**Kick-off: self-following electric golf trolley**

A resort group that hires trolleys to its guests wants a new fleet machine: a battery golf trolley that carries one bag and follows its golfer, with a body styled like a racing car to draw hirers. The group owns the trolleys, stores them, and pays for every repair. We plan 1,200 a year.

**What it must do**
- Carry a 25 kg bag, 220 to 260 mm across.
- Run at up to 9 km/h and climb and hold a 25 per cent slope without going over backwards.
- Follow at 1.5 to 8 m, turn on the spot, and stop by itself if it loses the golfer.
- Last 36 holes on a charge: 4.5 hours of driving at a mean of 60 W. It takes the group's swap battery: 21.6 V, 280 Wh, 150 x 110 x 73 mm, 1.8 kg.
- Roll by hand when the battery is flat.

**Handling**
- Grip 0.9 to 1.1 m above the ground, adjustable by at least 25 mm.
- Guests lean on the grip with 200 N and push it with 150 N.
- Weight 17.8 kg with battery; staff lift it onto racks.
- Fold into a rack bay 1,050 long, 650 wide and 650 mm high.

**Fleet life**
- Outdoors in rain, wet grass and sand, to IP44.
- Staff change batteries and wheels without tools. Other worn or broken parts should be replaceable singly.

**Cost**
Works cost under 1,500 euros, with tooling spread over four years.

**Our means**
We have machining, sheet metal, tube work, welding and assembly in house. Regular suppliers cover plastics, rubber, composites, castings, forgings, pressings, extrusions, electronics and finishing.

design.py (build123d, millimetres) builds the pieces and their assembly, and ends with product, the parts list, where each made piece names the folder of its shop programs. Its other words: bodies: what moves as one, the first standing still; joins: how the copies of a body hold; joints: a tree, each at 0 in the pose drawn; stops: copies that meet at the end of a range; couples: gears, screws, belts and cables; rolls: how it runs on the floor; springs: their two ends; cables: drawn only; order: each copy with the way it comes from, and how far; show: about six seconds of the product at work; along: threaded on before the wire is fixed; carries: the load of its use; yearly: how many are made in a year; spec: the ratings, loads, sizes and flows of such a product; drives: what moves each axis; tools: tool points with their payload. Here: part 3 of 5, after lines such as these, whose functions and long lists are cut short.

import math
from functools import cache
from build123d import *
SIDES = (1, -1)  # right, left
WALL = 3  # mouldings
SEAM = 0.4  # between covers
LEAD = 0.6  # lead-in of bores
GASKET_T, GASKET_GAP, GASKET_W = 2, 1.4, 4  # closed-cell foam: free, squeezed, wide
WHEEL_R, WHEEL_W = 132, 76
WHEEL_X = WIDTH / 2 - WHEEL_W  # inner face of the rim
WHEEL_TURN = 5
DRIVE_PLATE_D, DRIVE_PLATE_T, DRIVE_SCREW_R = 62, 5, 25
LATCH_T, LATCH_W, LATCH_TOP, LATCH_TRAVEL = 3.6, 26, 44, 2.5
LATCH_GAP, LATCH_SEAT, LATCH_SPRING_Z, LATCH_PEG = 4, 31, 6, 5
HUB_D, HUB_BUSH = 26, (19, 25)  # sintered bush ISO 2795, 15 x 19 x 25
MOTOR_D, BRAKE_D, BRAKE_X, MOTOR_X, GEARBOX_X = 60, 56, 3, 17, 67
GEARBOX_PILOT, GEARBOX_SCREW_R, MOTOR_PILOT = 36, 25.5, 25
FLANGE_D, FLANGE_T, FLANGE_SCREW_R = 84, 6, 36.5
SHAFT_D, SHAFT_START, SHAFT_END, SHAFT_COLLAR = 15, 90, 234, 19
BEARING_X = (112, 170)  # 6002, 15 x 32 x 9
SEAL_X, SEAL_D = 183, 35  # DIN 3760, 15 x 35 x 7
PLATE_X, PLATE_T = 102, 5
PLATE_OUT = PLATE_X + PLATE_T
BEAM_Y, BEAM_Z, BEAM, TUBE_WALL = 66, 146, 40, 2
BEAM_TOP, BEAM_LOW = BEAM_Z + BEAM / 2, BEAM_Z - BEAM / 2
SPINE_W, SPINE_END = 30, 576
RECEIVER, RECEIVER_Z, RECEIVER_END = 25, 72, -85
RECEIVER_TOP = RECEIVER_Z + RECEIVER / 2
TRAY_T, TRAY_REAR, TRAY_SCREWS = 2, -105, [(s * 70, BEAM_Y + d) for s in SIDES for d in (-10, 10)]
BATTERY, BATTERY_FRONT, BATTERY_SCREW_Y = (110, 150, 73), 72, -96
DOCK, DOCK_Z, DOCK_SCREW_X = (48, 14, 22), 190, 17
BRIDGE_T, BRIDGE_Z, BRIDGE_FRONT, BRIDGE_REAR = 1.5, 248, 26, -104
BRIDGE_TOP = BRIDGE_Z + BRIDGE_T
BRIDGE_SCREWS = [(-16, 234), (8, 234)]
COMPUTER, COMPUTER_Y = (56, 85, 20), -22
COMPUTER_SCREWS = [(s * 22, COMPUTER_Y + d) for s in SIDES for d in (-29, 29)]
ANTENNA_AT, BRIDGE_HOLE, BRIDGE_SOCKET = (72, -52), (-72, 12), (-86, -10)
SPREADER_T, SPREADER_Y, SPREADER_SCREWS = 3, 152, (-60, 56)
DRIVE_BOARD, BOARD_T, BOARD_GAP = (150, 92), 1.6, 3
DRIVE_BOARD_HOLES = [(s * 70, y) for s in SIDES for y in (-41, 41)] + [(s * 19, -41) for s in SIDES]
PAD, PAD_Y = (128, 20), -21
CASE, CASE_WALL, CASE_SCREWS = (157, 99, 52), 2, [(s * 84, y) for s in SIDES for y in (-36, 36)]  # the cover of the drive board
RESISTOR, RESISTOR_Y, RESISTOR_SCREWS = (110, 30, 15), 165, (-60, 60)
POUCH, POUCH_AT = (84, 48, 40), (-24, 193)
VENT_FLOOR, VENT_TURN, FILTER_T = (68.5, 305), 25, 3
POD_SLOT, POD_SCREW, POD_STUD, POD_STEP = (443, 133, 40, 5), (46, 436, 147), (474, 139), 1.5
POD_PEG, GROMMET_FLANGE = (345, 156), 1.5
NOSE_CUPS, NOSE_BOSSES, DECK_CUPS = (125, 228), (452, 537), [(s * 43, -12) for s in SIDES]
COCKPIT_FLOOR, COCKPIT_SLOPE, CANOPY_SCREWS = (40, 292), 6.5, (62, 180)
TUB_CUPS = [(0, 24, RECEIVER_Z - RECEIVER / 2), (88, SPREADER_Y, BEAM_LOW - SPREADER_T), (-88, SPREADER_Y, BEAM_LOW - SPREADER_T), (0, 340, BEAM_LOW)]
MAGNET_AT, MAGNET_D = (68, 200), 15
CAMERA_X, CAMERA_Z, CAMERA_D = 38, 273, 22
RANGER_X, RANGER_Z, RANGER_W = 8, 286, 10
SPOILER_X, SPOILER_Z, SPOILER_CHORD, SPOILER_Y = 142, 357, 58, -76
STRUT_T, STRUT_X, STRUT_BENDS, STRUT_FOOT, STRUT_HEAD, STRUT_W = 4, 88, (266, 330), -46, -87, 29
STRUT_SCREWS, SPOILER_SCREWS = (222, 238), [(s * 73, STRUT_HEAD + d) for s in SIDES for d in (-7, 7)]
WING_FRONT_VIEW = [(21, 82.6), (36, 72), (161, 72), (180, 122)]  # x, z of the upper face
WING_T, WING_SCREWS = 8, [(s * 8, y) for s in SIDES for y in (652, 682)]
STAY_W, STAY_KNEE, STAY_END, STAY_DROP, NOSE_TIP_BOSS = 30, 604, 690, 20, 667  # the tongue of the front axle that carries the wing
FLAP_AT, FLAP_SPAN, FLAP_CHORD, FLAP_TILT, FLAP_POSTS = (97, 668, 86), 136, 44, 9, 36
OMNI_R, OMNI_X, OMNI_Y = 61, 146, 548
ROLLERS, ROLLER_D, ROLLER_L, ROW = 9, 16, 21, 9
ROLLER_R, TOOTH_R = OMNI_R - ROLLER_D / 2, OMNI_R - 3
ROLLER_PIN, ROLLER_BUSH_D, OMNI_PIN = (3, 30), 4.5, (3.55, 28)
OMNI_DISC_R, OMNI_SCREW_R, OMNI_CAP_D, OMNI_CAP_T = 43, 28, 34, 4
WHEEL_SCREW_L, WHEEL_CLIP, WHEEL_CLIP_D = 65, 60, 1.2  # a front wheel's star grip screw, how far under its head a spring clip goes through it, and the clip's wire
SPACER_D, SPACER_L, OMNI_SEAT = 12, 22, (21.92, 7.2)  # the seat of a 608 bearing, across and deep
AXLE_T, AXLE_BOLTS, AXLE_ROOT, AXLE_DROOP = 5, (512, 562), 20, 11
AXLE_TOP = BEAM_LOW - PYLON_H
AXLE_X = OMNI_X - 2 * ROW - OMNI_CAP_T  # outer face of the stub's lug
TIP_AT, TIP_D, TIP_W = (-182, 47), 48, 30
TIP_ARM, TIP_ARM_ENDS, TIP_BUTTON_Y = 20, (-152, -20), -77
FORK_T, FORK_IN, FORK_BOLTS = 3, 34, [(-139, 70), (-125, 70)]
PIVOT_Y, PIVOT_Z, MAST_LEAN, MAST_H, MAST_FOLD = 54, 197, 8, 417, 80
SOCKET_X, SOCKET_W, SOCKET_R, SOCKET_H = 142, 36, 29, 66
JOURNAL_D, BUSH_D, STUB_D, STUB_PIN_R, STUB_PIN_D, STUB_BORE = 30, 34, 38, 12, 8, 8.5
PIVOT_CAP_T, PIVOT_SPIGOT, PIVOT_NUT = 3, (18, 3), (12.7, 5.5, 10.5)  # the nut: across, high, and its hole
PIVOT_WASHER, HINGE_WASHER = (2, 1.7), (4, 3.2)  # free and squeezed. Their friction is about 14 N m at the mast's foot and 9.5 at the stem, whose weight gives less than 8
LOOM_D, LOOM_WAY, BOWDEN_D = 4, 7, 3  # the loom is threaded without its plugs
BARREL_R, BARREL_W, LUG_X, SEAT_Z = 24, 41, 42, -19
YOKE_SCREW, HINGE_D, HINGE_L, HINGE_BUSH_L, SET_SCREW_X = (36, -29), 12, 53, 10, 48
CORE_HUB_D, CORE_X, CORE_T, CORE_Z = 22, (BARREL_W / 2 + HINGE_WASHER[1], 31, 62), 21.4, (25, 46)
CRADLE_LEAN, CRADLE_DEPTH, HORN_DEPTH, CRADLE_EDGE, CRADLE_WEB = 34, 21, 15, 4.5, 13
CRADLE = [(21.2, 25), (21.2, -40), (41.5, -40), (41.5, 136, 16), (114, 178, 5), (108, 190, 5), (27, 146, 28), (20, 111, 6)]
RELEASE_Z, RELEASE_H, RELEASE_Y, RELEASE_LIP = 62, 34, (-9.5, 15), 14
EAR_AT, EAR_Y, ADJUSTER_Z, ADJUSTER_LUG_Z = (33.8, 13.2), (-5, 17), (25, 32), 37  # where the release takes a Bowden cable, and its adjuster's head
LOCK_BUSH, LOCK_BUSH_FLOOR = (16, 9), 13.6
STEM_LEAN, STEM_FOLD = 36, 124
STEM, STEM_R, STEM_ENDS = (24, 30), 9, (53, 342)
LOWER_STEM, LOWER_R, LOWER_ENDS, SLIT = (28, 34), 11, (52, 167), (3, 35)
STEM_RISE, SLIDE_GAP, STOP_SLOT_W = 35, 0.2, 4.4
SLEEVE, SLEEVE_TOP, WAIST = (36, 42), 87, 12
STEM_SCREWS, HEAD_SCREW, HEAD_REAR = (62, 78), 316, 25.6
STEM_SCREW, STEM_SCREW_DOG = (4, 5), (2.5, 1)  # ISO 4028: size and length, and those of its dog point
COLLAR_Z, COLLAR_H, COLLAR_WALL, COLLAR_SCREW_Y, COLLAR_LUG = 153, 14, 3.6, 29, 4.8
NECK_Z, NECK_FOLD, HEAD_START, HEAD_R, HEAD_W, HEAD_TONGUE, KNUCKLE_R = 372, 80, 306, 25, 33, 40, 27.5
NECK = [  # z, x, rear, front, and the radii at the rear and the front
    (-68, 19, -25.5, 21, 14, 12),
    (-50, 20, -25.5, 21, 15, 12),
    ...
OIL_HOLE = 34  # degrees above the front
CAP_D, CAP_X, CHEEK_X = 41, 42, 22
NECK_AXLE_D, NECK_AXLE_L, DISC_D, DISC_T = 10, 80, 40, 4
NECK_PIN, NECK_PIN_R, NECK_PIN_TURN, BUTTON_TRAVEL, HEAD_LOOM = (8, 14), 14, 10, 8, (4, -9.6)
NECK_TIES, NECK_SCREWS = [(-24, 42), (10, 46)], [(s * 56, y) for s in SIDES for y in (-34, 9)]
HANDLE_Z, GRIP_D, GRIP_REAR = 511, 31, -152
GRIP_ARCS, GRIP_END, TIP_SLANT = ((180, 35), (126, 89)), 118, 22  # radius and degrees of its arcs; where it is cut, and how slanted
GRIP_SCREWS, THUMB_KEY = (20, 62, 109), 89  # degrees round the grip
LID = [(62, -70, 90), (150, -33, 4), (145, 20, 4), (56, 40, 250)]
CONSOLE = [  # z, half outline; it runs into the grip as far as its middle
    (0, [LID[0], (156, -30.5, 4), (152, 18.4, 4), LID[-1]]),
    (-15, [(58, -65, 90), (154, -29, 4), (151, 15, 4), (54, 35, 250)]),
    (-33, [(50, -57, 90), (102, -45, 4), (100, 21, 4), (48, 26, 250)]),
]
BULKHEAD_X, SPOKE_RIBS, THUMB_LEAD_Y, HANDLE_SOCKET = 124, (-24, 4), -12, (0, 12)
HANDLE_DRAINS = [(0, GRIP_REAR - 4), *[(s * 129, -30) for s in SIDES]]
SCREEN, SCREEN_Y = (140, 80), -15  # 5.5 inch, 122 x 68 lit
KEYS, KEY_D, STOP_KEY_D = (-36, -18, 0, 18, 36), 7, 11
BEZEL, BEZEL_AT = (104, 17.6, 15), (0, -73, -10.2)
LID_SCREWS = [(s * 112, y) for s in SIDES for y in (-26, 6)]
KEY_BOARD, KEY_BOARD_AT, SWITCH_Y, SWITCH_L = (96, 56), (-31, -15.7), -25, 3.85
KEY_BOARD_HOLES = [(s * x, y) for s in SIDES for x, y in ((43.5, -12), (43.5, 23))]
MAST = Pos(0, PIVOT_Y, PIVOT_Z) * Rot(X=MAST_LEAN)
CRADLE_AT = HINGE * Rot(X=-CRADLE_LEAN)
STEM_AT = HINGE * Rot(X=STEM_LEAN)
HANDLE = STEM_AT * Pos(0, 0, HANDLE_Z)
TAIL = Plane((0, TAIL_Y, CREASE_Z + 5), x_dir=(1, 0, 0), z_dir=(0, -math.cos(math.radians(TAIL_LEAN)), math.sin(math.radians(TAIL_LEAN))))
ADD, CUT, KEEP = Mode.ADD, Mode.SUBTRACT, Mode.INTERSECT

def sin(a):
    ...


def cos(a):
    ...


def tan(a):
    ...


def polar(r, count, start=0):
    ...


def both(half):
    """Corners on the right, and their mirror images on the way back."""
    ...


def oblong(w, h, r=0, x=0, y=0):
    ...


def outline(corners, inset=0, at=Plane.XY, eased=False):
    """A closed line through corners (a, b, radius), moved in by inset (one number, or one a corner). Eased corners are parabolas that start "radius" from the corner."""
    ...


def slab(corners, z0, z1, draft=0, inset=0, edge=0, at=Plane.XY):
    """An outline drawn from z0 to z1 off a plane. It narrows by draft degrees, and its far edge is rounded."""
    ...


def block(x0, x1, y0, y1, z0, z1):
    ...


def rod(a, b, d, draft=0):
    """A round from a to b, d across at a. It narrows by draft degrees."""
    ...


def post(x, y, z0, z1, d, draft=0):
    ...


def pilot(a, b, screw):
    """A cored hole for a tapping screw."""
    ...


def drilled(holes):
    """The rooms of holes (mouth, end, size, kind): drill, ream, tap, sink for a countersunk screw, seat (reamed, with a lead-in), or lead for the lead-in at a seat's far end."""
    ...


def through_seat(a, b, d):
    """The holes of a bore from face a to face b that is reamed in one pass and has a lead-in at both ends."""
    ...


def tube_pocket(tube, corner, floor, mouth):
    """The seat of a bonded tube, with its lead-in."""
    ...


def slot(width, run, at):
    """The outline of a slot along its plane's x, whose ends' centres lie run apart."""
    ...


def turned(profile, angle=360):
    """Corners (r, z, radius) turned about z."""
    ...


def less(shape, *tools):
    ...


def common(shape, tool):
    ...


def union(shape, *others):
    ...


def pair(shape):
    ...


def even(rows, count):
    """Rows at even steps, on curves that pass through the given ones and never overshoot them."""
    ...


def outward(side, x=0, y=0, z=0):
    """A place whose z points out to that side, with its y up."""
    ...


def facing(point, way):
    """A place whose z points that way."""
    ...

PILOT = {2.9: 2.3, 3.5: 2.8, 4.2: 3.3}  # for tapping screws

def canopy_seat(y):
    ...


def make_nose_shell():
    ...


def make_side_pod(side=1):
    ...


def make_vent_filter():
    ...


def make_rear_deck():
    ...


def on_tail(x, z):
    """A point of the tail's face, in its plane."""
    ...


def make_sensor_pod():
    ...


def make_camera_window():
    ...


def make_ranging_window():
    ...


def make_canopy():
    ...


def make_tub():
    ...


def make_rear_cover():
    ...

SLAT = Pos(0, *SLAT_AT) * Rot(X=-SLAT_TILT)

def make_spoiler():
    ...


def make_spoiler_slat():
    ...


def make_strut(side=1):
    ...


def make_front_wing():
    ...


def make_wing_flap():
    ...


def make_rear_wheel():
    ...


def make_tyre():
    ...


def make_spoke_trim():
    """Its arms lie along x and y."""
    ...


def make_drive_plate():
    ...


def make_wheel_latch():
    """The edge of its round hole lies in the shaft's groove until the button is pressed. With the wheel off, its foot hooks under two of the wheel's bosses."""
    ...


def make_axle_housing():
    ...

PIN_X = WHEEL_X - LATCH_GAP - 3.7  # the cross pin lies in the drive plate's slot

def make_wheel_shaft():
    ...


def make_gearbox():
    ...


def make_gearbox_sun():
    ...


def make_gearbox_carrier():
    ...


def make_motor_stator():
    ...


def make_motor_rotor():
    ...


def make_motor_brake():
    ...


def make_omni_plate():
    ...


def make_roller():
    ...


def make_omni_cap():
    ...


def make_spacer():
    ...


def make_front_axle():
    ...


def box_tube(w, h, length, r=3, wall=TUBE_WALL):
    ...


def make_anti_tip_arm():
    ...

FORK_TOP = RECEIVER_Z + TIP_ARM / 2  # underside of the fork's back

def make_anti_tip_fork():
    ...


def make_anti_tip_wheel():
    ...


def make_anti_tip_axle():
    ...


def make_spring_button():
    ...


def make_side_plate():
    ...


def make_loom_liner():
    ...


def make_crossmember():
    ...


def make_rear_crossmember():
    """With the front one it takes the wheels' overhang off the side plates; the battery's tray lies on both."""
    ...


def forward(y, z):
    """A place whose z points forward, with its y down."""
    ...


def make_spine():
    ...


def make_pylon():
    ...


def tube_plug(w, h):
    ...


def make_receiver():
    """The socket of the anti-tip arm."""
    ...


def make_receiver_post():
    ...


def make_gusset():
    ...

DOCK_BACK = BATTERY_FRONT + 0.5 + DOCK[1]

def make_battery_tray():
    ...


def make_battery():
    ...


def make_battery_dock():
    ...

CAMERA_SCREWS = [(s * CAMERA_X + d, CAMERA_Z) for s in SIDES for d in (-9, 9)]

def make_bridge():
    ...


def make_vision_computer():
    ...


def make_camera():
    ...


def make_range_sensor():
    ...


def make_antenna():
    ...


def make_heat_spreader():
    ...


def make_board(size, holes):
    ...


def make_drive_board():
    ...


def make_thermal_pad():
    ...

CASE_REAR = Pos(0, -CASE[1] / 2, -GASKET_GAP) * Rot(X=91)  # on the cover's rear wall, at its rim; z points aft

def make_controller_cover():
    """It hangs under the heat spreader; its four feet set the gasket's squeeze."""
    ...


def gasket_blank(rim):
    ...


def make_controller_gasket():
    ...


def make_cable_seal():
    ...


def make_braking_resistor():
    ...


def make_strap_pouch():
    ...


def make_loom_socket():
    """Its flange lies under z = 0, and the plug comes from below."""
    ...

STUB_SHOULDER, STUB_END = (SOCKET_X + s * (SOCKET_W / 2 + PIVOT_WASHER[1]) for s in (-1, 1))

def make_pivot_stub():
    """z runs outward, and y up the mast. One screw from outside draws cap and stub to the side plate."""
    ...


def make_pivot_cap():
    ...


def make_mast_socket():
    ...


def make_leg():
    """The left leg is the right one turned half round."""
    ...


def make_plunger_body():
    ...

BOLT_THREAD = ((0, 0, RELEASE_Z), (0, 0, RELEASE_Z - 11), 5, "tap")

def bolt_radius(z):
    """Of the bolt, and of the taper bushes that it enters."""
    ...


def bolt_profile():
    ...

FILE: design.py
def make_lock_bolt():
    with BuildPart() as bolt:
        add(turned(bolt_profile()))
        add(drilled([BOLT_THREAD]), mode=CUT)
    return bolt.part


def make_lock_bush():
    (d, h), floor = LOCK_BUSH, LOCK_BUSH_FLOOR
    with BuildPart() as bush:
        add(turned([(bolt_radius(floor), floor), (d / 2 - 0.5, floor), (d / 2, floor + 0.5), (d / 2, floor + h), (bolt_radius(floor + h), floor + h)]))
    return bush.part


def make_cable_adjuster():
    """The Bowden casing butts in its head; turned out of the core's lug, it takes up the wire's slack."""
    low, top = ADJUSTER_Z
    with BuildPart() as adjuster:
        add([post(0, 0, low, top, 6), post(0, 0, top, CORE_Z[1], 4)])
        add([post(0, 0, low, top - 2, BOWDEN_D + 0.1), post(0, 0, low, CORE_Z[1], 1.4)], mode=CUT)
    return adjuster.part


def make_hinge_pin():
    """One from each side, flush with the core's hub; the loom runs through the left one."""
    h, r, bore = HINGE_L / 2, HINGE_D / 2 - 0.01, LOOM_WAY / 2
    half = [(bore, h - LEAD), (bore + LEAD, h), (r - 0.8, h), (r, h - 0.8)]
    with BuildPart() as pin:
        add(turned([*half, *[(x, -z) for x, z in reversed(half)]]))
    return pin.part


# Stem: z runs up the stem from its hinge


def barrel(r, w):
    return turned([(0, -w / 2), (r - 0.7, -w / 2, 1.5), (r, 0), (r - 0.7, w / 2, 1.5), (0, w / 2)]).rotate(Axis.Y, 90)


def stem_socket_casting():
    d = SLEEVE[1] / 2
    side_view = [(d, -4, 9), (d, SLEEVE_TOP + 20, 9), (-d, SLEEVE_TOP + 20, 9), (-d, 54, 30), (-WAIST, 42, 20), (-WAIST, -4, 9)]
    shank = union(*[slab(side_view, 0, s * SLEEVE[0] / 2, 1.5, edge=8, at=Plane.YZ) for s in SIDES])
    return union(less(shank, block(-30, 30, -40, 40, SLEEVE_TOP, SLEEVE_TOP + 60)), barrel(BARREL_R, BARREL_W))


BOLT_SEATS = [Rot(X=-STEM_LEAN - CRADLE_LEAN - fold) for fold in (0, STEM_FOLD)]  # open and folded


def stem_socket_holes():
    w, rear = BARREL_W / 2, SLEEVE[1] / 2
    locks = [(*[(at * Pos(0, 0, r)).position for r in (BARREL_R + 2, LOCK_BUSH_FLOOR)], LOCK_BUSH[0] - 0.03, "ream") for at in BOLT_SEATS]
    loom = ((0, 0, BARREL_R), (0, 0, 4), 12, "drill")
    return [loom, *through_seat((-w, 0, 0), (w, 0, 0), HINGE_D + 2), *locks, *[((0, -rear, z), (0, 6 - rear, z), STEM_SCREW[0], "tap") for z in STEM_SCREWS]]


def stem_socket_core():
    return slab(oblong(22.6, 21, 7, 0, 3), LOWER_ENDS[0] + 2, BARREL_R, 1)


def make_stem_socket():
    with BuildPart() as socket:
        add(stem_socket_casting())
        add(tube_pocket(LOWER_STEM, LOWER_R, LOWER_ENDS[0], SLEEVE_TOP), mode=CUT)
        add([stem_socket_core(), *drilled(stem_socket_holes())], mode=CUT)
    return socket.part


LOWER_WALL = (LOWER_STEM[0] - STEM[0]) / 2 - SLIDE_GAP
STOP_Z = COLLAR_Z + COLLAR_H / 2  # the screw that holds the collar runs in a slot of the stem
STOP_SLOT_RUN = STEM_RISE + 4.2 - STOP_SLOT_W


def lower_stem_holes():
    x, y = (size / 2 for size in LOWER_STEM)
    return [((-x, 0, STOP_Z), (3.5 - x, 0, STOP_Z), PILOT[4.2], "drill"), *[((0, -y, z), (0, 3.5 - y, z), STEM_SCREW_DOG[0] + 0.3, "drill") for z in STEM_SCREWS]]


def make_lower_stem():
    """The collar closes its slit onto the stem."""
    (low, top), (w, length) = LOWER_ENDS, SLIT
    with BuildPart() as tube:
        add(box_tube(*LOWER_STEM, top - low, LOWER_R, LOWER_WALL).translate((0, 0, low)))
        extrude(Face(slot(w, 2 * length - w, Plane((0, -STEM[1] / 2 + 1, top), x_dir=(0, 0, 1), z_dir=(0, -1, 0)))), 4, dir=(0, -1, 0), mode=CUT)
        add(drilled(lower_stem_holes()), mode=CUT)
    return tube.part


def make_stem():
    with BuildPart() as stem:
        add(box_tube(*STEM, STEM_ENDS[1] - STEM_ENDS[0], STEM_R).translate((0, 0, STEM_ENDS[0])))
        extrude(Face(slot(STOP_SLOT_W, STOP_SLOT_RUN, Plane((3 - STEM[0] / 2, 0, STOP_Z - STEM_RISE / 2), x_dir=(0, 0, 1), z_dir=(-1, 0, 0)))), 4, dir=(-1, 0, 0), mode=CUT)
        add(rod((0, -20, HEAD_SCREW), (0, 20, HEAD_SCREW), 5.3), mode=CUT)
    return stem.part


def collar_moulding():
    w, d = (size / 2 + COLLAR_WALL for size in LOWER_STEM)
    rim = both([(1.5, -d - 11, 1.2), (1.6, -d, 1), (w, -d, LOWER_R + COLLAR_WALL), (w, d, LOWER_R + 3), (COLLAR_LUG, d, 1), (COLLAR_LUG, COLLAR_SCREW_Y + 7, 2)])
    return less(slab(rim, 0, COLLAR_H, 0.55), slab(oblong(*LOWER_STEM, LOWER_R), 0, COLLAR_H, -0.7), slab(oblong(2, 40, 0, 0, 30), 0, COLLAR_H, -0.55))


def collar_holes():
    x, z = LOWER_STEM[0] / 2 + COLLAR_WALL, COLLAR_H / 2
    return [((-COLLAR_LUG, COLLAR_SCREW_Y, z), (7, COLLAR_SCREW_Y, z), 4.5, "drill"), ((-x, 0, z), (6 - x, 0, z), 4.4, "sink")]


def make_stem_collar():
    with BuildPart() as collar:
        add(collar_moulding())
        add(drilled(collar_holes()), mode=CUT)
    return collar.part


@cache
def neck_skin(inset=0):
    """The right half of the neck and of the stem's head."""
    rows, wires = even(NECK, 36), []
    for k, (z, x, rear, front, rear_r, front_r) in enumerate(rows):
        a, b = rows[max(k - 1, 0)], rows[min(k + 1, len(rows) - 1)]
        side, back = (inset * math.hypot(1, (b[i] - a[i]) / (b[0] - a[0])) for i in (1, 2))
        lean, over = x * tan(2), 3 * tan(2)
        corners = [(-3, rear + back - over), (x - side, rear + back + lean, rear_r - inset), (x - side, front - 0.7 * inset - lean, front_r - inset), (-3, front - 0.7 * inset + over)]
        wires.append(outline(corners, at=Plane.XY.offset(z)))
    return Solid.make_loft(wires)


def knuckle(r, front):
    """A side view round the neck's hinge: a line from the rear, an arc of radius r, and a line that leaves it where the radius points front degrees up."""
    rear = -110
    end = lambda a, run: (r * cos(a) - run * sin(a), r * sin(a) + run * cos(a))
    return [end(rear, -50), (*polar(r / cos((front - rear) / 2), 1, (front + rear) / 2)[0], r), end(front, 30)]


@cache
def stem_head_casting():
    d, foot = HEAD_TONGUE / 2, HEAD_START - NECK_Z
    shoulder = common(neck_skin(), slab([*knuckle(KNUCKLE_R + SEAM, -NECK_FOLD), (40, foot), (-60, foot)], 0, 60, 0.6, at=Plane.YZ))
    tongue = [slab([(d, 0), (-d, 0), (-d, -34), (d, -34)], 0, s * (HEAD_W / 2 + 0.5), 1, at=Plane.YZ) for s in SIDES]
    return union(*pair(shoulder), *tongue, barrel(HEAD_R, HEAD_W + 2))


def neck_pins(angle=0):
    return polar(NECK_PIN_R, 2, NECK_PIN_TURN - angle)


def stem_head_holes():
    w, screw = HEAD_W / 2 + 1, HEAD_SCREW - NECK_Z
    oil = lambda r: (0, r * cos(OIL_HOLE), r * sin(OIL_HOLE))
    locks = [((-w, y, z), (7 - w, y, z), NECK_PIN[0] + 0.06, "seat") for angle in (0, NECK_FOLD) for y, z in neck_pins(angle)]
    return [((-w, 0, 0), (2 * w, 0, 0), NECK_AXLE_D + 0.05, "ream"), *locks, ((*HEAD_LOOM, -20), (*HEAD_LOOM, HEAD_R), LOOM_WAY, "drill"),
            ((0, -HEAD_REAR, screw), (0, 0, screw), 5.3, "sink"), ((0, 0, screw), (0, HEAD_TONGUE / 2 + 3, screw), 5, "tap"),
            (oil(HEAD_R), oil(HEAD_R - 2.5), 4.2, "sink"), (oil(HEAD_R - 2.5), oil(HEAD_R - 10), 4, "tap"), (oil(HEAD_R - 10), oil(4), 2, "drill")]


def stem_head_cores():
    return [slab(oblong(19, 25, 7, 0, -0.6), STEM_ENDS[1] - NECK_Z - 2, -20, 1), *pair(rod((HEAD_W / 2 + 2, 0, 0), (HEAD_W / 2 - 2.5, 0, 0), 16, 5))]


def make_stem_head():
    with BuildPart() as head:
        add(stem_head_casting())
        add(tube_pocket(STEM, STEM_R, STEM_ENDS[1] - NECK_Z, HEAD_START - NECK_Z), mode=CUT)
        add([*stem_head_cores(), *drilled(stem_head_holes())], mode=CUT)
    return head.part


# Neck: the origin lies on its hinge. The right cap is the button that frees it

NECK_TOP = HANDLE_Z + CONSOLE[-1][0] - NECK_Z
CHEEK_IN = HEAD_W / 2 + 1.5


@cache
def neck_form(inset=0):
    """The right half."""
    return common(neck_skin(inset), slab([*knuckle(KNUCKLE_R, -4), (45, 60), (45, NECK_TOP + 30), (-70, NECK_TOP + 30)], 0, 120, 0.6, 0.8 * inset, at=Plane.YZ))


def head_sweep(grown=0):
    """The room that the stem's head takes as the neck folds; its two flanks are the stops."""
    d, a = HEAD_TONGUE / 2 + 0.1, NECK_FOLD
    turn = lambda y, z: (y * cos(a) - z * sin(a), y * sin(a) + z * cos(a))
    fan = slab([(0, 0), (-d, -5), (-d, -70), turn(d, -70), turn(d, -5)], -1, CHEEK_IN + grown, 0, -grown, at=Plane.YZ)
    return union(fan, rod((-1, 0, 0), (CHEEK_IN + grown, 0, 0), 2 * (HEAD_R + 0.6 + grown), 1))


def cap_well(grown=0):
    return rod((CHEEK_X - grown, 0, 0), (60, 0, 0), CAP_D + 0.8 + 2 * grown, -0.6)


def neck_boss_cores():
    """The holes for the console's screws, and the pockets in the ribs that tie their bosses to the wall."""
    pockets = [common(slab(oblong(40, 3.8, 0, x + 25, y), NECK_TOP + 1, NECK_TOP - 10, 1), neck_form(WALL - 0.2)) for x, y in NECK_SCREWS[:2]]
    return pockets + [pilot((x, y, NECK_TOP), (x, y, NECK_TOP - 11), 4.2) for x, y in NECK_SCREWS[:2]]


def neck_moulding(side):
    bosses = [slab(oblong(8.8, 14, 2, y, NECK_TOP - 6), x - 4.5, 110, -0.6, at=Plane.YZ) for x, y in NECK_SCREWS[:2]]
    ties = [rod((0, y, z), (110, y, z), 8.4 if side > 0 else 12.5, -0.6) for y, z in NECK_TIES]
    cheek = rod((CHEEK_IN, 0, 0), (60, 0, 0), CAP_D + 4.2, -0.6)
    with BuildPart() as neck:
        add(neck_form())
        add(neck_form(WALL), mode=CUT)
        add([common(part, neck_form(1.5)) for part in (*bosses, *ties, cheek)])
        add([head_sweep(), cap_well(), block(-5, 120, -80, 50, NECK_TOP, NECK_TOP + 20), rod((0, 0, 0), (30, 0, 0), NECK_AXLE_D + 0.2), *neck_boss_cores()], mode=CUT)
        for y, z in NECK_TIES:
            add(pilot((0, y, z), (35.6, y, z), 4.2) if side > 0 else [rod((0, y, z), (4, y, z), 4.6), rod((3, y, z), (110, y, z), 8.4, -0.6)], mode=CUT)
        if side < 0:
            mirror(about=Plane.YZ, mode=Mode.REPLACE)
    return neck.part


def neck_holes():
    """The lock pins' guides in the left half."""
    return [((-CHEEK_X, y, z), (2 - CHEEK_IN, y, z), NECK_PIN[0] + 0.08, "ream") for y, z in neck_pins()]


def make_neck(side=1):
    with BuildPart() as neck:
        add(neck_moulding(side))
        if side < 0:
            add(drilled(neck_holes()), mode=CUT)
    return neck.part


def make_neck_cap():
    """z runs outward from the centre plane; its boss meets the cheek when it is pressed."""
    r, foot = CAP_D / 2, CHEEK_X + BUTTON_TRAVEL
    with BuildPart() as cap:
        add(turned([(0, NECK_AXLE_L / 2), (NECK_AXLE_D / 2 + 0.02, NECK_AXLE_L / 2), (NECK_AXLE_D / 2 + 0.11, foot), (7.6, foot), (7.8, CAP_X - 2.5), (r - 2.5, CAP_X - 2.5), (r - 2.2, foot + 2), (r, foot + 2),
                    (r - 0.2, CAP_X, 1.5), (0, CAP_X)]))
    return cap.part


def lock_disc_holes():
    fits = [(0, 0, NECK_AXLE_D), *[(x, y, NECK_PIN[0]) for x, y in polar(NECK_PIN_R, 2)]]
    return [((x, y, DISC_T), (x, y, -2), d - 0.04, "seat") for x, y, d in fits]


def make_lock_disc():
    with BuildPart() as disc:
        with BuildSketch():
            Circle(DISC_D / 2)
        extrude(amount=DISC_T)
        add(drilled(lock_disc_holes()), mode=CUT)
    return disc.part


# Handle: z = 0 is the middle of the grip, y points to the bag


def grip_at(angle):
    """The place on the grip's centre line where it has turned by angle from its rear; x runs along it, y inward."""
    (r0, a0), (r1, _) = GRIP_ARCS
    if abs(angle) <= a0:
        return Pos(0, GRIP_REAR + r0) * Rot(Z=angle) * Pos(0, -r0)
    first = math.copysign(a0, angle)
    return grip_at(first) * Pos(0, r1) * Rot(Z=angle - first) * Pos(0, -r1)


def round_grip(section, arcs=3):
    """A section (y inward, z up) swept round the grip, or round its rear arc only."""
    (r0, a0), (r1, a1) = GRIP_ARCS
    runs = [(-a0, r0, 2 * a0), (a0, r1, a1), (-a0 - a1, r1, a1)][:arcs]
    solids = [Solid.revolve(section, sweep, Axis((0, r, 0), (0, 0, 1))).moved(grip_at(start)) for start, r, sweep in runs]
    return union(*solids) if arcs > 1 else solids[0]


def tip_place(side):
    """The slanted end of the grip; z points out of it."""
    return grip_at(side * GRIP_END) * Plane((0, 0, 0), x_dir=(0, 1, 0), z_dir=(side, 0, 0)).location * Rot(Y=TIP_SLANT)


@cache
def grip_form(side, inset=0):
    r = GRIP_D / 2 - inset
    half = Face(Wire([Edge.make_three_point_arc((0, -r, 0), (0, 0, side * r), (0, r, 0)), Edge.make_line((0, r, 0), (0, -r, 0))]))
    return less(round_grip(half), *[block(-25, 25, -25, 25, 0, 30).moved(tip_place(s)) for s in SIDES])


def grip_screws():
    return [tuple(grip_at(s * a).position)[:2] for a in GRIP_SCREWS for s in SIDES]


@cache
def console_form(inset=0):
    return Solid.make_loft([outline(both(c), inset, Plane.XY.offset(z and z + inset * (1 if z < -20 else 0.7))) for z, c in CONSOLE], ruled=True)


LID_SEAT = -14


def bezel_notch():
    w, h, depth = BEZEL
    return slab(oblong(w + 0.1, 34, 0, 0, BEZEL_AT[1] + 2), BEZEL_AT[2] - h / 2, 1, -0.6)


def console_seal_line():
    """Round the room between the bulkheads, on the rim's outer edge."""
    rear, outer_rear, outer_front, front = LID
    x = BULKHEAD_X + WALL / 2
    y = lambda a, b: a[1] + (b[1] - a[1]) * (x - a[0]) / (b[0] - a[0])
    return both([rear, (x, y(rear, outer_rear)), (x, y(front, outer_front)), front])


def make_console_gasket():
    with BuildPart() as gasket:
        extrude(gasket_blank(console_seal_line()), GASKET_T, dir=(0, 0, 1))
    return gasket.part


def console_seats():
    """For the bezel, the gasket and the thumb keys' leads."""
    return [bezel_notch(), slab(oblong(2 * BULKHEAD_X + WALL + 0.6, 130, 0, 0, -15), -GASKET_GAP, 1), *[slab(oblong(8, 1.5, 0, s * BULKHEAD_X, THUMB_LEAD_Y), -GASKET_GAP - 1.5, 0) for s in SIDES]]


def handle_drains():
    return [post(x, y, -2, CONSOLE[-1][0], 3, -1) for x, y in HANDLE_DRAINS]


def handle_wells():
    """x, y, and where the head of each screw from below bears."""
    return [(x, y, -WALL) for x, y in grip_screws()] + [(x, y, LID_SEAT - WALL) for x, y in LID_SCREWS]


def make_handle_shell():
    floor, (board_y, board_z) = CONSOLE[-1][0], KEY_BOARD_AT
    within = union(console_form(1.5), grip_form(-1, 1.5))
    ribs = [slab(oblong(2.4, 90, 0, BULKHEAD_X), 0, floor, -0.5), *[slab(oblong(50, 2.2, 0, BULKHEAD_X + 25, y), 0, floor, -0.5) for y in SPOKE_RIBS]]
    with BuildPart() as shell:
        add([grip_form(-1), console_form()])
        add([grip_form(-1, WALL), console_form(WALL)], mode=CUT)
        add([common(post(x, y, 0, -20, 10.5, -1), grip_form(-1, 1.5)) for x, y in grip_screws()])
        add([common(post(x, y, LID_SEAT, -40, 10.5, -1), console_form(1.5)) for x, y in LID_SCREWS])
        add([half for rib in ribs for half in pair(common(rib, within))])
        add([post(x, board_y + y, board_z, floor + 2, 6, -1) for x, y in KEY_BOARD_HOLES])
        add([pilot((x, board_y + y, board_z), (x, board_y + y, floor + 4), 2.9) for x, y in KEY_BOARD_HOLES], mode=CUT)
        add([hole for x, y, z in handle_wells() for hole in (post(x, y, z, -40, 7, -0.6), post(x, y, z, z + WALL, 3.9))], mode=CUT)
        add([post(x, y, floor, floor + WALL, 4.6) for x, y in NECK_SCREWS] + [post(*HANDLE_SOCKET, floor, floor + WALL, 8.2), *console_seats()], mode=CUT)
        add(handle_drains(), mode=CUT)
    return shell.part


def thumb_key_slots():
    return [slab(oblong(22.2, 9.2, 3), 6, 20).moved(grip_at(s * THUMB_KEY)) for s in SIDES]


def make_grip():
    with BuildPart() as grip:
        add(grip_form(1))
        add(grip_form(1, WALL), mode=CUT)
        add([post(x, y, 0, GRIP_D / 2 - 2, 7.4, -1) for x, y in grip_screws()])
        add([pilot((x, y, 0), (x, y, 11.5), 3.5) for x, y in grip_screws()] + thumb_key_slots(), mode=CUT)
    return grip.part


def make_thumb_key():
    with BuildPart() as key:
        add(slab(oblong(22, 9, 3), 5, GRIP_D / 2 + 1.5, edge=1.2))
    return key.part


def trim_section():
    r, t = GRIP_D / 2 + 0.02, 1.6
    at = lambda radius, a: (0, radius * cos(a), radius * sin(a))
    low = math.degrees(math.asin(r * sin(6) / (r + t)))
    return Face(Wire([Edge.make_three_point_arc(at(r, 6), at(r, 35), at(r, 64)), Edge.make_line(at(r, 64), at(r + t, 60)),
                      Edge.make_three_point_arc(at(r + t, 60), at(r + t, 35), at(r + t, low)), Edge.make_line(at(r + t, low), at(r, 6))]))

def make_grip_trim():
    with BuildPart() as trim:
        add(round_grip(trim_section(), 1))
    return trim.part


def make_grip_tip():
    r, plug = GRIP_D / 2, GRIP_D - 2 * WALL - 0.3
    with BuildPart() as tip:
        with BuildSketch():
            Ellipse(r / cos(TIP_SLANT), r)
        extrude(amount=2.5)
        fillet(tip.edges().sort_by(Axis.Z)[-1], 1.5)
        add(post(0.8, 0, 0, -4, plug, 1))
        add(post(0.8, 0, 0, -4, plug - 4, -1), mode=CUT)
    return tip.part


def under_lid(inset=0):
    return slab(both([(170, -5), (170, 22 - inset), (108, WALL - inset, 20)]), -80, 80, at=Plane.XZ)


def lid_form(inset=0):
    return common(slab(both(LID), -inset, 20, 1, inset), under_lid(inset))


def screen_opening():
    return [slab(oblong(SCREEN[0] - 7, SCREEN[1] - 7, 2, 0, SCREEN_Y), -1, 4), slab(oblong(*SCREEN, 5, 0, SCREEN_Y), WALL - 1.2, 5, inset=-0.2)]


def make_console_lid():
    with BuildPart() as lid:
        add(lid_form())
        add([lid_form(WALL), grip_form(1, -0.3)], mode=CUT)
        add([post(x, y, LID_SEAT, WALL - 0.5, 7.2, -1) for x, y in LID_SCREWS])
        add(pair(common(slab(oblong(2.4, 90, 0, BULKHEAD_X), 0, 12, -0.5), lid_form(1.5))))  # it bears on the gasket
        add([pilot((x, y, LID_SEAT), (x, y, 0), 3.5) for x, y in LID_SCREWS], mode=CUT)
        add(screen_opening(), mode=CUT)
    return lid.part


def make_touchscreen():
    with BuildPart() as screen:
        add([slab(oblong(*SCREEN, 5), 0, 1.2), slab(oblong(SCREEN[0] - 8, SCREEN[1] - 8, 2), -6, 0)])
    return screen.part


def make_console_trim():
    """The bright line along the lid's rear edge and up both its cheeks."""
    rim = less(*[slab(both(LID), 0, 20, 1, inset) for inset in (0.3, 3.8)])
    with BuildPart() as trim:
        add(common(common(rim, under_lid(-1.4)), block(-160, 160, -80, 12, 0, 30)))
        add(under_lid(), mode=CUT)
    return trim.part


def key_size(x):
    return KEY_D if x else STOP_KEY_D


def make_key_bezel():
    """z = 0 is its face."""
    w, h, depth = BEZEL
    with BuildPart() as bezel:
        add(slab(oblong(w, h, 1.4), -depth, 0, 0.6, edge=1))
        add(slab(oblong(w, h, 1.4), -depth, -2, 0.6, 2), mode=CUT)
        add([post(x, 0, -2, 0, key_size(x) + 0.4) for x in KEYS], mode=CUT)
    return bezel.part


def make_key_pad():
    w, h, _ = BEZEL
    reach = BEZEL_AT[1] - (KEY_BOARD_AT[0] + SWITCH_Y - SWITCH_L) + 0.35
    with BuildPart() as pad:
        add(slab(oblong(w - 4.4, h - 4.4, 1), -3.2, -2))
        for x in KEYS:
            add([post(x, 0, -2, 1.8, key_size(x), 2), post(x, 0, -3.2, reach, 4.4, 2)])
    return pad.part


def make_key_board():
    return make_board(KEY_BOARD, KEY_BOARD_HOLES)


# Standard parts and springs

HEADS = {5: (9.5, 2.75, 3), 4: (7.6, 2.2, 2.5), 8: (14, 4.4, 5)}  # ISO 7380: across, high, key


def socket_key(size, top, depth):
    return slab(polar(size / math.sqrt(3), 6), top + 1, top - depth)


@cache
def button_screw(d, length):
    across_head, h, key = HEADS[d]
    with BuildPart() as screw:
        add(turned([(0, -length), (d / 2 - 0.5, -length), (d / 2, 0.5 - length), (d / 2, 0), (across_head / 2, 0), (across_head / 2 - 0.6, h, 0.8 * h), (0, h)]))
        add(socket_key(key, h, 0.6 * h), mode=CUT)
    return screw.part


@cache
def sunk_screw(d, length):
    with BuildPart() as screw:
        add(turned([(0, -length), (d / 2 - 0.5, -length), (d / 2, 0.5 - length), (d / 2, -0.62 * d), (1.12 * d, 0), (0, 0)]))
        add(socket_key(0.63 * d, 0, 0.4 * d), mode=CUT)
    return screw.part


@cache
def sunk_tapping_screw(d, length):
    """With a flat end."""
    r = 1.12 * round(d)
    with BuildPart() as screw:
        add(turned([(0, -length), (0.35 * d, -length), (d / 2, 1.5 - length), (d / 2, d / 2 - r), (r, 0), (0, 0)]))
        add([slab(oblong(a, b), 0, -d / 2) for a, b in ((d, d / 5), (d / 5, d))], mode=CUT)
    return screw.part


def set_screw(d, length):
    with BuildPart() as screw:
        add(turned([(0, -length), (d / 2 - 0.6, -length), (d / 2, 0.6 - length), (d / 2, 0), (0, 0)]))
        add(socket_key(d / 2, 0, 2), mode=CUT)
    return screw.part


def make_stem_screw():
    """Its dog point keys the bonded lower stem, and ends short of the bore that the stem slides in."""
    (d, length), (dog_d, dog_l) = STEM_SCREW, STEM_SCREW_DOG
    with BuildPart() as screw:
        add([set_screw(d, length - dog_l), post(0, 0, -length, dog_l - length, dog_d)])
    return screw.part


@cache
def pan_screw(d, length, pointed=True):
    head, h = 1.89 * d, 0.8 * d
    tip = [(0.1 * d, -length), (d / 2, 0.8 * d - length)] if pointed else [(d / 2 - 0.3, -length), (d / 2, 0.3 - length)]
    with BuildPart() as screw:
        add(turned([(0, -length), *tip, (d / 2, 0), (head / 2, 0), (head / 2, h, 0.4 * h), (0, h)]))
        add([slab(oblong(a, b), h, h / 2) for a, b in ((d, d / 5), (d / 5, d))], mode=CUT)
    return screw.part


@cache
def cap_screw(d, length, head, h):
    with BuildPart() as screw:
        add([post(0, 0, -length, 0, d), post(0, 0, 0, h, head)])
        add(socket_key(0.8 * d, h, h / 2), mode=CUT)
    return screw.part


def star_screw():
    """It clamps a front wheel to the axle by hand."""
    with BuildPart() as screw:
        add([post(0, 0, -WHEEL_SCREW_L, 0, 8), post(0, 0, 0, 8, 18), post(0, 0, 8, 20, 40)])
        add([post(x, y, 7, 21, 14) for x, y in polar(23, 6)], mode=CUT)
        add(rod((-6, 0, -WHEEL_CLIP), (6, 0, -WHEEL_CLIP), WHEEL_CLIP_D + 0.2), mode=CUT)
    return screw.part


def stub_clip():
    """Its straight leg goes through the star grip screw; the other is bent round behind the screw, and has to spring open to come off."""
    d, bow, bead, a = WHEEL_CLIP_D, 16, 1.5, 130
    r = 4.05 + d / 2
    bend = lambda x, y, radius, start, angle: Solid.revolve(Face(Wire.make_circle(d / 2, Plane((radius, 0, 0), z_dir=(0, 1, 0)))), angle, Axis.Z).rotate(Axis.Z, start).translate((x, y, 0))
    x, y = (r + bead) * cos(a), (r + bead) * sin(a)
    end_x, end_y = x + bead * cos(a), y - bead * sin(a)
    with BuildPart() as cotter:
        add([rod((-7, 0, 0), (bow, 0, 0), d), bend(bow, r / 2, r / 2, -90, 180), rod((bow, r, 0), (0, r, 0), d), bend(0, 0, r, 90, a - 90), bend(x, y, bead, -a, 2 * a - 180),
             rod((end_x, end_y, 0), (end_x - 3 * sin(a), end_y - 3 * cos(a), 0), d)])
    return cotter.part


def thumb_screw():
    with BuildPart() as screw:
        add([post(0, 0, -10, 0, 5), post(0, 0, 0, 7.5, 10), post(0, 0, 7.5, 11.5, 20)])
    return screw.part


@cache
def nut(d, flats, h, collar=0):
    with BuildPart() as part:
        add([slab(polar(flats / math.sqrt(3), 6), 0, h), *([post(0, 0, h, h + collar, flats - 0.8)] if collar else [])])
        add(post(0, 0, 0, h + collar, d), mode=CUT)
    return part.part


@cache
def ring(bore, d, h, *steps):
    """A ring from z = 0 to h, with further steps (d, z0, z1) on the same bore."""
    with BuildPart() as part:
        add([post(0, 0, 0, h, d), *[post(0, 0, z0, z1, size) for size, z0, z1 in steps]])
        add(post(0, 0, -50, 60, bore), mode=CUT)
    return part.part


def clip(bore, d, t, gap):
    with BuildPart() as part:
        add(ring(bore, d, t))
        add(block(0, d, -gap / 2, gap / 2, 0, t), mode=CUT)
    return part.part


@cache
def dowel(d, length):
    with BuildPart() as pin:
        add(turned([(0, 0), (d / 2 - 0.3, 0), (d / 2, 0.3), (d / 2, length - 0.3), (d / 2 - 0.3, length), (0, length)]))
    return pin.part


# Outside, wire, coils, free and fitted length
LATCH_SPRING = (7, 0.7, 4, 13, LATCH_TOP - 3.7 - LATCH_SEAT)
RELEASE_SPRING = (13, 1, 10, 58, CRADLE[-1][1] - WALL - 0.1 - RELEASE_Z - 2.5)
BUTTON_SPRING = (20, 1.2, 3, 32, CAP_X - 2.5 - CHEEK_X)


def make_spring(size):
    d, wire, *_, length = size
    with BuildPart() as spring:
        with BuildSketch():
            Circle(d / 2)
            Circle(d / 2 - wire, mode=CUT)
        extrude(amount=length)
    return spring.part


def make_latch_spring():
    return make_spring(LATCH_SPRING)


def make_release_spring():
    return make_spring(RELEASE_SPRING)


def make_button_spring():
    return make_spring(BUTTON_SPRING)


# Places, right before left

UP, DOWN, FORE, AFT = (0, 0, 1), (0, 0, -1), (0, 1, 0), (0, -1, 0)
FLIP = Rot(X=180)
DRIVES = [outward(s, 0, 0, WHEEL_R) for s in SIDES]
SHAFTS = [drive * Rot(Z=-s * WHEEL_TURN) for s, drive in zip(SIDES, DRIVES)]
WHEELS = [shaft * Pos(0, 0, WHEEL_X) for shaft in SHAFTS]
LATCH_SPRINGS = [wheel * Pos(0, LATCH_SEAT, LATCH_SPRING_Z) * Rot(X=-90) for wheel in WHEELS]
OMNIS = [outward(s, OMNI_X, OMNI_Y, OMNI_R) for s in SIDES]
ROWS = [omni * row for omni in OMNIS for row in (Pos(0, 0, ROW) * Rot(Z=10), Pos(0, 0, -ROW) * Rot(Z=70))]
ROLLER_PLACES = [row * Rot(Z=360 * k / ROLLERS) * Pos(ROLLER_R, 0, 0) * Rot(X=90) for row in ROWS for k in range(ROLLERS)]
OMNI_PINS = [row * Pos(x, y, -ROW - OMNI_PIN[1] / 2) for row in ROWS[::2] for x, y in polar(OMNI_SCREW_R, 3, 60)]
OMNI_SCREWS = [row * Pos(x, y, -ROW) for row in ROWS[::2] for x, y in polar(OMNI_SCREW_R, 3)]
LEGS = [MAST, MAST * Rot(Z=180)]
SOCKETS = [leg * Pos(SOCKET_X, 0, 0) for leg in LEGS]
STUBS = [MAST * outward(s) for s in SIDES]
FILTERS = [Pos(s * VENT_FLOOR[0], VENT_FLOOR[1]) * Rot(Z=s * VENT_TURN) * outward(1, -s * (WALL + FILTER_T / 2) - FILTER_T / 2) for s in SIDES]
TIP = outward(1, 0, *TIP_AT)
BATTERY_AT = Pos(0, BATTERY_FRONT, BEAM_TOP + TRAY_T)
SPREADER_AT = Pos(0, SPREADER_Y, BEAM_LOW - SPREADER_T)
BOARD_AT = SPREADER_AT * Pos(0, 0, -BOARD_GAP) * Rot(Y=180)
RELEASE_AT = CRADLE_AT * Pos(0, 0, RELEASE_Z)
COLLAR_AT = STEM_AT * Pos(0, 0, COLLAR_Z)
KEY_BOARD_PLACE = HANDLE * Pos(0, *KEY_BOARD_AT)
GRIP_TIPS = [HANDLE * tip_place(s) for s in SIDES]
KEYS_AT = HANDLE * Pos(*BEZEL_AT) * Rot(X=90)
RESISTOR_AT = outward(1, SPINE_W / 2, RESISTOR_Y, BEAM_Z)
LOOM_SOCKETS = [(Pos(*BRIDGE_SOCKET, BRIDGE_Z), BRIDGE_T), (HANDLE * Pos(*HANDLE_SOCKET, CONSOLE[-1][0]), WALL)]  # with the wall that each sits in

if __name__ == "__main__":
    plate, housing, shaft, wheel, tyre = make_side_plate(), make_axle_housing(), make_wheel_shaft(), make_rear_wheel(), make_tyre()
    trim, omni_plate, roller, socket, leg = make_spoke_trim(), make_omni_plate(), make_roller(), make_mast_socket(), make_leg()
    assembly = Compound(children=[
        make_crossmember(),  # Crossmember-1
        make_rear_crossmember(),  # Rear crossmember-1
        make_spine(),  # Spine-1
        make_receiver(),  # Receiver-1
        Pos(0, BEAM_Y, RECEIVER_TOP) * make_receiver_post(),  # Receiver post-1
        outward(1, -PLATE_T / 2) * make_gusset(),  # Gusset-1
        make_pylon(),  # Pylon-1
        *[outward(1, x) * plate for x in (PLATE_X, -PLATE_OUT)],  # Side plate
        *[outward(-s, -PLATE_X, PIVOT_Y, PIVOT_Z) * ring(8, *PIVOT_NUT[:2], (PIVOT_NUT[2], -1.4, 0)) for s in SIDES],  # Pivot nut
        forward(SPINE_END, BEAM_Z) * tube_plug(SPINE_W, BEAM),  # Tube plug-1
        outward(1, -PLATE_OUT) * make_loom_liner(),  # Loom liner-1
        *[at * housing for at in DRIVES],  # Axle housing
        *[at * make_gearbox() for at in DRIVES],  # Gearbox
        *[at * make_gearbox_carrier() for at in SHAFTS],  # Gearbox carrier
        *[at * make_gearbox_sun() for at in DRIVES],  # Gearbox sun
        *[at * Pos(x, y, MOTOR_X) * FLIP * cap_screw(4, 60, 7, 4) for at in DRIVES for x, y in polar(GEARBOX_SCREW_R, 4, 45)],  # Motor screw
        *[at * make_motor_stator() for at in DRIVES],  # Motor stator
        *[at * make_motor_rotor() for at in DRIVES],  # Motor rotor
        *[at * make_motor_brake() for at in DRIVES],  # Motor brake
        *[at * Pos(x, y, PLATE_OUT + FLANGE_T) * button_screw(5, 16) for at in DRIVES for x, y in polar(GEARBOX_SCREW_R, 4)],  # Gearbox screw
        *[at * Pos(x, y, PLATE_OUT + FLANGE_T) * button_screw(5, 12) for at in DRIVES for x, y in polar(FLANGE_SCREW_R, 4, 45)],  # Flange screw
        *[at * shaft for at in SHAFTS],  # Wheel shaft
        *[at * Pos(-14, 0, PIN_X) * Rot(Y=90) * dowel(5, 28) for at in SHAFTS],  # Drive pin
        *[at * Pos(0, 0, x) * ring(15, 20.4, 9) for at in DRIVES for x in BEARING_X],  # Wheel bearing inner ring
        *[at * Pos(0, 0, x) * ring(20.5, 32, 9) for at in DRIVES for x in BEARING_X],  # Wheel bearing outer ring
        *[at * Pos(0, 0, BEARING_X[1] + 9.15) * clip(28, 33.6, 1.2, 6) for at in DRIVES],  # Circlip
        *[at * Pos(0, 0, SEAL_X) * ring(SHAFT_D, SEAL_D, 7) for at in DRIVES],  # Shaft seal
        *[at * wheel for at in WHEELS],  # Rear wheel
        *[at * ring(SHAFT_D + 0.04, *HUB_BUSH) for at in WHEELS],  # Hub bush
        *[at * tyre for at in WHEELS],  # Tyre
        *[at * Rot(Z=45) * trim for at in WHEELS],  # Spoke trim
        *[at * Pos(0, 0, -LATCH_GAP - DRIVE_PLATE_T) * make_drive_plate() for at in WHEELS],  # Drive plate
        *[at * Pos(x, y, WALL) * button_screw(4, 12) for at in WHEELS for x, y in polar(DRIVE_SCREW_R, 4, 45)],  # Drive plate screw
        *[at * Pos(0, 0, -(LATCH_GAP + LATCH_T) / 2) * make_wheel_latch() for at in WHEELS],  # Wheel latch
        *[at * make_latch_spring() for at in LATCH_SPRINGS],  # Latch spring
        Pos(0, 0, BEAM_TOP) * make_battery_tray(),  # Battery tray-1
        *[Pos(x, y, BEAM_TOP + TRAY_T) * pan_screw(4.2, 13) for x, y in TRAY_SCREWS],  # Tray screw
        Pos(0, BATTERY_SCREW_Y, BEAM_TOP) * FLIP * ring(5, 8.7, 2, (6.4, -0.9, 0)),  # Clinch nut-1
        Pos(0, DOCK_BACK, DOCK_Z) * make_battery_dock(),  # Battery dock-1
        *[facing((s * DOCK_SCREW_X, DOCK_BACK + TRAY_T, DOCK_Z), FORE) * button_screw(4, 8) for s in SIDES],  # Dock screw
        BATTERY_AT * make_battery(),  # Battery-1
        Pos(0, BATTERY_SCREW_Y, BEAM_TOP + TRAY_T + 6) * thumb_screw(),  # Battery thumb screw-1
        Pos(0, 0, BRIDGE_Z) * make_bridge(),  # Bridge-1
        *[outward(-s, BRIDGE_T - PLATE_X, y, z) * ring(4, 7.9, 2, (5.4, -0.9, 0)) for s in SIDES for y, z in BRIDGE_SCREWS],  # Bridge nut
        *[outward(s, PLATE_OUT, y, z) * button_screw(4, 10) for s in SIDES for y, z in BRIDGE_SCREWS],  # Bridge screw
        *[at * make_loom_socket() for at, _ in LOOM_SOCKETS],  # Loom socket
        *[at * Pos(0, 0, wall) * nut(8, 13, 4) for at, wall in LOOM_SOCKETS],  # Loom socket nut
        outward(-1, -PLATE_X, *POUCH_AT) * make_strap_pouch(),  # Strap pouch-1
        Pos(0, COMPUTER_Y, BRIDGE_TOP) * make_vision_computer(),  # Vision computer-1
        *[Pos(x, y, BRIDGE_Z) * FLIP * pan_screw(3, 6, False) for x, y in COMPUTER_SCREWS],  # Computer screw
        *[Pos(s * CAMERA_X, BRIDGE_REAR, CAMERA_Z) * Rot(X=90) * make_camera() for s in SIDES],  # Camera
        *[facing((x, BRIDGE_REAR + BRIDGE_T, z), FORE) * pan_screw(3, 6, False) for x, z in CAMERA_SCREWS],  # Camera screw
        Pos(0, BRIDGE_REAR, RANGER_Z) * Rot(X=90) * make_range_sensor(),  # Range sensor-1
        Pos(*ANTENNA_AT, BRIDGE_TOP) * make_antenna(),  # GNSS receiver-1
        Pos(-ANTENNA_AT[0], ANTENNA_AT[1], BRIDGE_TOP) * make_antenna(),  # UWB radio-1
        SPREADER_AT * make_heat_spreader(),  # Heat spreader-1
        *[SPREADER_AT * Pos(0, y, 0) * FLIP * pan_screw(4.2, 13) for y in SPREADER_SCREWS],  # Spreader screw
        BOARD_AT * make_drive_board(),  # Drive board-1
        BOARD_AT * Pos(0, PAD_Y, -BOARD_GAP) * make_thermal_pad(),  # Thermal pad-1
        *[BOARD_AT * Pos(x, y, -BOARD_GAP) * ring(3.2, 6, BOARD_GAP) for x, y in DRIVE_BOARD_HOLES],  # Board spacer
        *[BOARD_AT * Pos(x, y, BOARD_T) * pan_screw(3, 8, False) for x, y in DRIVE_BOARD_HOLES],  # Board screw
        SPREADER_AT * Pos(0, 0, -GASKET_T) * make_controller_gasket(),  # Controller gasket-1
        SPREADER_AT * make_controller_cover(),  # Controller cover-1
        SPREADER_AT * CASE_REAR * make_cable_seal(),  # Cable seal-1
        *[SPREADER_AT * Pos(x, y, -GASKET_GAP - WALL) * FLIP * pan_screw(3, 8, False) for x, y in CASE_SCREWS],  # Controller screw
        RESISTOR_AT * make_braking_resistor(),  # Braking resistor-1
        *[RESISTOR_AT * Pos(x, 0, 2) * pan_screw(4.2, 13) for x in RESISTOR_SCREWS],  # Resistor screw
        make_rear_deck(),  # Rear deck-1
        *[Pos(x, y, BRIDGE_TOP + WALL) * button_screw(4, 8) for x, y in DECK_CUPS],  # Deck screw
        *[Pos(x, y, BRIDGE_Z) * FLIP * ring(4, 7.9, 2, (5.4, -0.9, 0)) for x, y in DECK_CUPS],  # Deck nut
        TAIL.location * make_sensor_pod(),  # Sensor pod-1
        *[TAIL.location * Pos(*on_tail(s * CAMERA_X, CAMERA_Z), 1.5) * make_camera_window() for s in SIDES],  # Camera window
        *[TAIL.location * Pos(*on_tail(s * RANGER_X, RANGER_Z), 1.5) * make_ranging_window() for s in SIDES],  # Ranging window
        make_nose_shell(),  # Nose shell-1
        *[Pos(0, y, BEAM_TOP + WALL) * pan_screw(4.2, 13) for y in NOSE_CUPS],  # Nose screw
        *[Pos(0, y, BEAM_TOP - TUBE_WALL) * FLIP * pan_screw(4.2, 13) for y in NOSE_BOSSES],  # Nose screw
        Pos(0, NOSE_TIP_BOSS, WING_FRONT_VIEW[0][1]) * FLIP * pan_screw(4.2, 13),  # Nose tip screw-1
        make_side_pod(1),  # Right side pod-1
        make_side_pod(-1),  # Left side pod-1
        *[at * make_vent_filter() for at in FILTERS],  # Vent filter
        *[outward(s, *POD_SCREW) * pan_screw(4.2, 38) for s in SIDES],  # Pod screw
        *[outward(s, SPINE_W / 2, *POD_PEG) * ring(4, 7, GROMMET_FLANGE, (10, 0, GROMMET_FLANGE), (7, -TUBE_WALL, 0), (9, -TUBE_WALL - GROMMET_FLANGE, -TUBE_WALL)) for s in SIDES],  # Pod grommet
        make_canopy(),  # Canopy-1
        *[Pos(0, y, canopy_seat(y) + WALL + 1.5) * pan_screw(4.2, 13) for y in CANOPY_SCREWS],  # Canopy screw
        make_tub(),  # Tub-1
        *[Pos(x, y, z - WALL) * FLIP * pan_screw(4.2, 13) for x, y, z in TUB_CUPS],  # Tub screw
        make_rear_cover(),  # Rear cover-1
        *[facing((s * MAGNET_AT[0], BRIDGE_REAR - 3.1, MAGNET_AT[1]), FORE) * dowel(MAGNET_D, 3) for s in SIDES],  # Cover magnet
        make_strut(1),  # Right strut-1
        make_strut(-1),  # Left strut-1
        *[outward(s, PLATE_OUT + STRUT_T, STRUT_FOOT, z) * button_screw(5, 10) for s in SIDES for z in STRUT_SCREWS],  # Strut screw
        make_spoiler(),  # Spoiler-1
        *[Pos(x, y, SPOILER_Z + 2.8) * button_screw(4, 12) for x, y in SPOILER_SCREWS],  # Spoiler screw
        *[Pos(x, y, SPOILER_Z - STRUT_T) * FLIP * nut(4, 7, 3.2, 1.8) for x, y in SPOILER_SCREWS],  # Spoiler nut
        SLAT * make_spoiler_slat(),  # Spoiler slat-1
        make_front_wing(),  # Front wing-1
        *[Pos(s * FLAP_AT[0], *FLAP_AT[1:]) * make_wing_flap() for s in SIDES],  # Wing flap
        *[Pos(x, y, WING_FRONT_VIEW[0][1] - WALL) * FLIP * button_screw(5, 8) for x, y in WING_SCREWS],  # Wing screw
        Pos(0, 0, AXLE_TOP - AXLE_T) * make_front_axle(),  # Front axle-1
        *[at * Pos(0, 0, -SPACER_L / 2) * make_spacer() for at in OMNIS],  # Spacer
        *[Pos(0, y, AXLE_TOP - AXLE_T) * FLIP * button_screw(8, 20) for y in AXLE_BOLTS],  # Axle bolt
        *[row * half * omni_plate for row in ROWS for half in (Pos(), FLIP)],  # Omni plate
        *[at * roller for at in ROLLER_PLACES],  # Roller
        *[at * Pos(0, 0, -ROLLER_L / 2) * ring(ROLLER_PIN[0] + 0.06, ROLLER_BUSH_D, ROLLER_L) for at in ROLLER_PLACES],  # Roller bush
        *[at * Pos(0, 0, -ROLLER_PIN[1] / 2) * dowel(*ROLLER_PIN) for at in ROLLER_PLACES],  # Roller pin
        *[at * clip(OMNI_PIN[0] - 1.5, *OMNI_PIN, 0.4) for at in OMNI_PINS],  # Omni pin
        *[at * Pos(0, 0, 2 * ROW - 4.2) * cap_screw(3, 30, 5.5, 3) for at in OMNI_SCREWS],  # Omni screw
        *[omni * Rot(Z=10) * Pos(x, y, 4.2 - 2 * ROW) * FLIP * nut(3, 5.5, 2.4) for omni in OMNIS for x, y in polar(OMNI_SCREW_R, 3)],  # Omni nut
        *[at * end * Pos(0, 0, SPACER_L / 2) * ring(8, 12.5, 7) for at in OMNIS for end in (Pos(), FLIP)],  # Omni bearing inner ring
        *[at * end * Pos(0, 0, SPACER_L / 2) * ring(12.6, 22, 7) for at in OMNIS for end in (Pos(), FLIP)],  # Omni bearing outer ring
        *[at * end * Pos(0, 0, 2 * ROW) * make_omni_cap() for at in OMNIS for end in (Pos(), FLIP)],  # Omni cap
        *[at * Pos(0, 0, 2 * ROW + OMNI_CAP_T) * star_screw() for at in OMNIS],  # Stub bolt
        *[at * Pos(0, 0, 2 * ROW + OMNI_CAP_T - WHEEL_CLIP) * stub_clip() for at in OMNIS],  # Stub clip
        *[outward(-s, AXLE_T - AXLE_X, OMNI_Y, OMNI_R) * nut(8, 14, 6.5) for s in SIDES],  # Stub nut
        forward(TIP_ARM_ENDS[0], RECEIVER_Z) * make_anti_tip_arm(),  # Anti-tip arm-1
        Pos(0, 0, FORK_TOP) * make_anti_tip_fork(),  # Anti-tip fork-1
        forward(TIP_ARM_ENDS[0], RECEIVER_Z) * FLIP * tube_plug(TIP_ARM, TIP_ARM),  # Arm plug-1
        *[outward(s, TIP_ARM / 2, y, z) * ring(5.3, 10, (FORK_IN - TIP_ARM) / 2) for y, z in FORK_BOLTS for s in SIDES],  # Fork spacer
        *[outward(1, FORK_IN / 2 + FORK_T, y, z) * button_screw(5, 50) for y, z in FORK_BOLTS],  # Fork bolt
        *[outward(-1, FORK_IN / 2 + FORK_T, y, z) * nut(5, 8, 4.7, 1.5) for y, z in FORK_BOLTS],  # Fork nut
        Pos(0, TIP_BUTTON_Y, RECEIVER_Z) * FLIP * make_spring_button(),  # Spring button-1
        TIP * make_anti_tip_wheel(),  # Anti-tip wheel-1
        TIP * make_anti_tip_axle(),  # Anti-tip axle-1
        TIP * Pos(0, 0, -FORK_IN / 2 - FORK_T - 0.92) * clip(6, 12, 0.7, 5.2),  # Axle clip-1
        *[at * make_pivot_stub() for at in STUBS],  # Pivot stub
        *[at * Pos(x, y, PLATE_X) * clip(STUB_PIN_D - 3, STUB_PIN_D, 16, 1) for at in STUBS for x, y in polar(STUB_PIN_R, 2)],  # Stub pin
        *[at * Pos(0, 0, z) * ring(JOURNAL_D + 0.2, STUB_D, PIVOT_WASHER[0]) for at in STUBS for z in (STUB_SHOULDER, STUB_END - PIVOT_WASHER[0])],  # Mast friction washer
        *[at * Pos(0, 0, STUB_END) * make_pivot_cap() for at in STUBS],  # Pivot cap
        *[at * Pos(0, 0, STUB_END + PIVOT_CAP_T) * sunk_screw(8, 70) for at in STUBS],  # Pivot cap screw
        *[at * socket for at in SOCKETS],  # Mast socket
        *[at * outward(s, SOCKET_W / 2 - 10) * ring(JOURNAL_D, BUSH_D, 10) for at in SOCKETS for s in SIDES],  # Pivot bush
        *[at * make_plunger_body() for at in SOCKETS],  # Plunger body
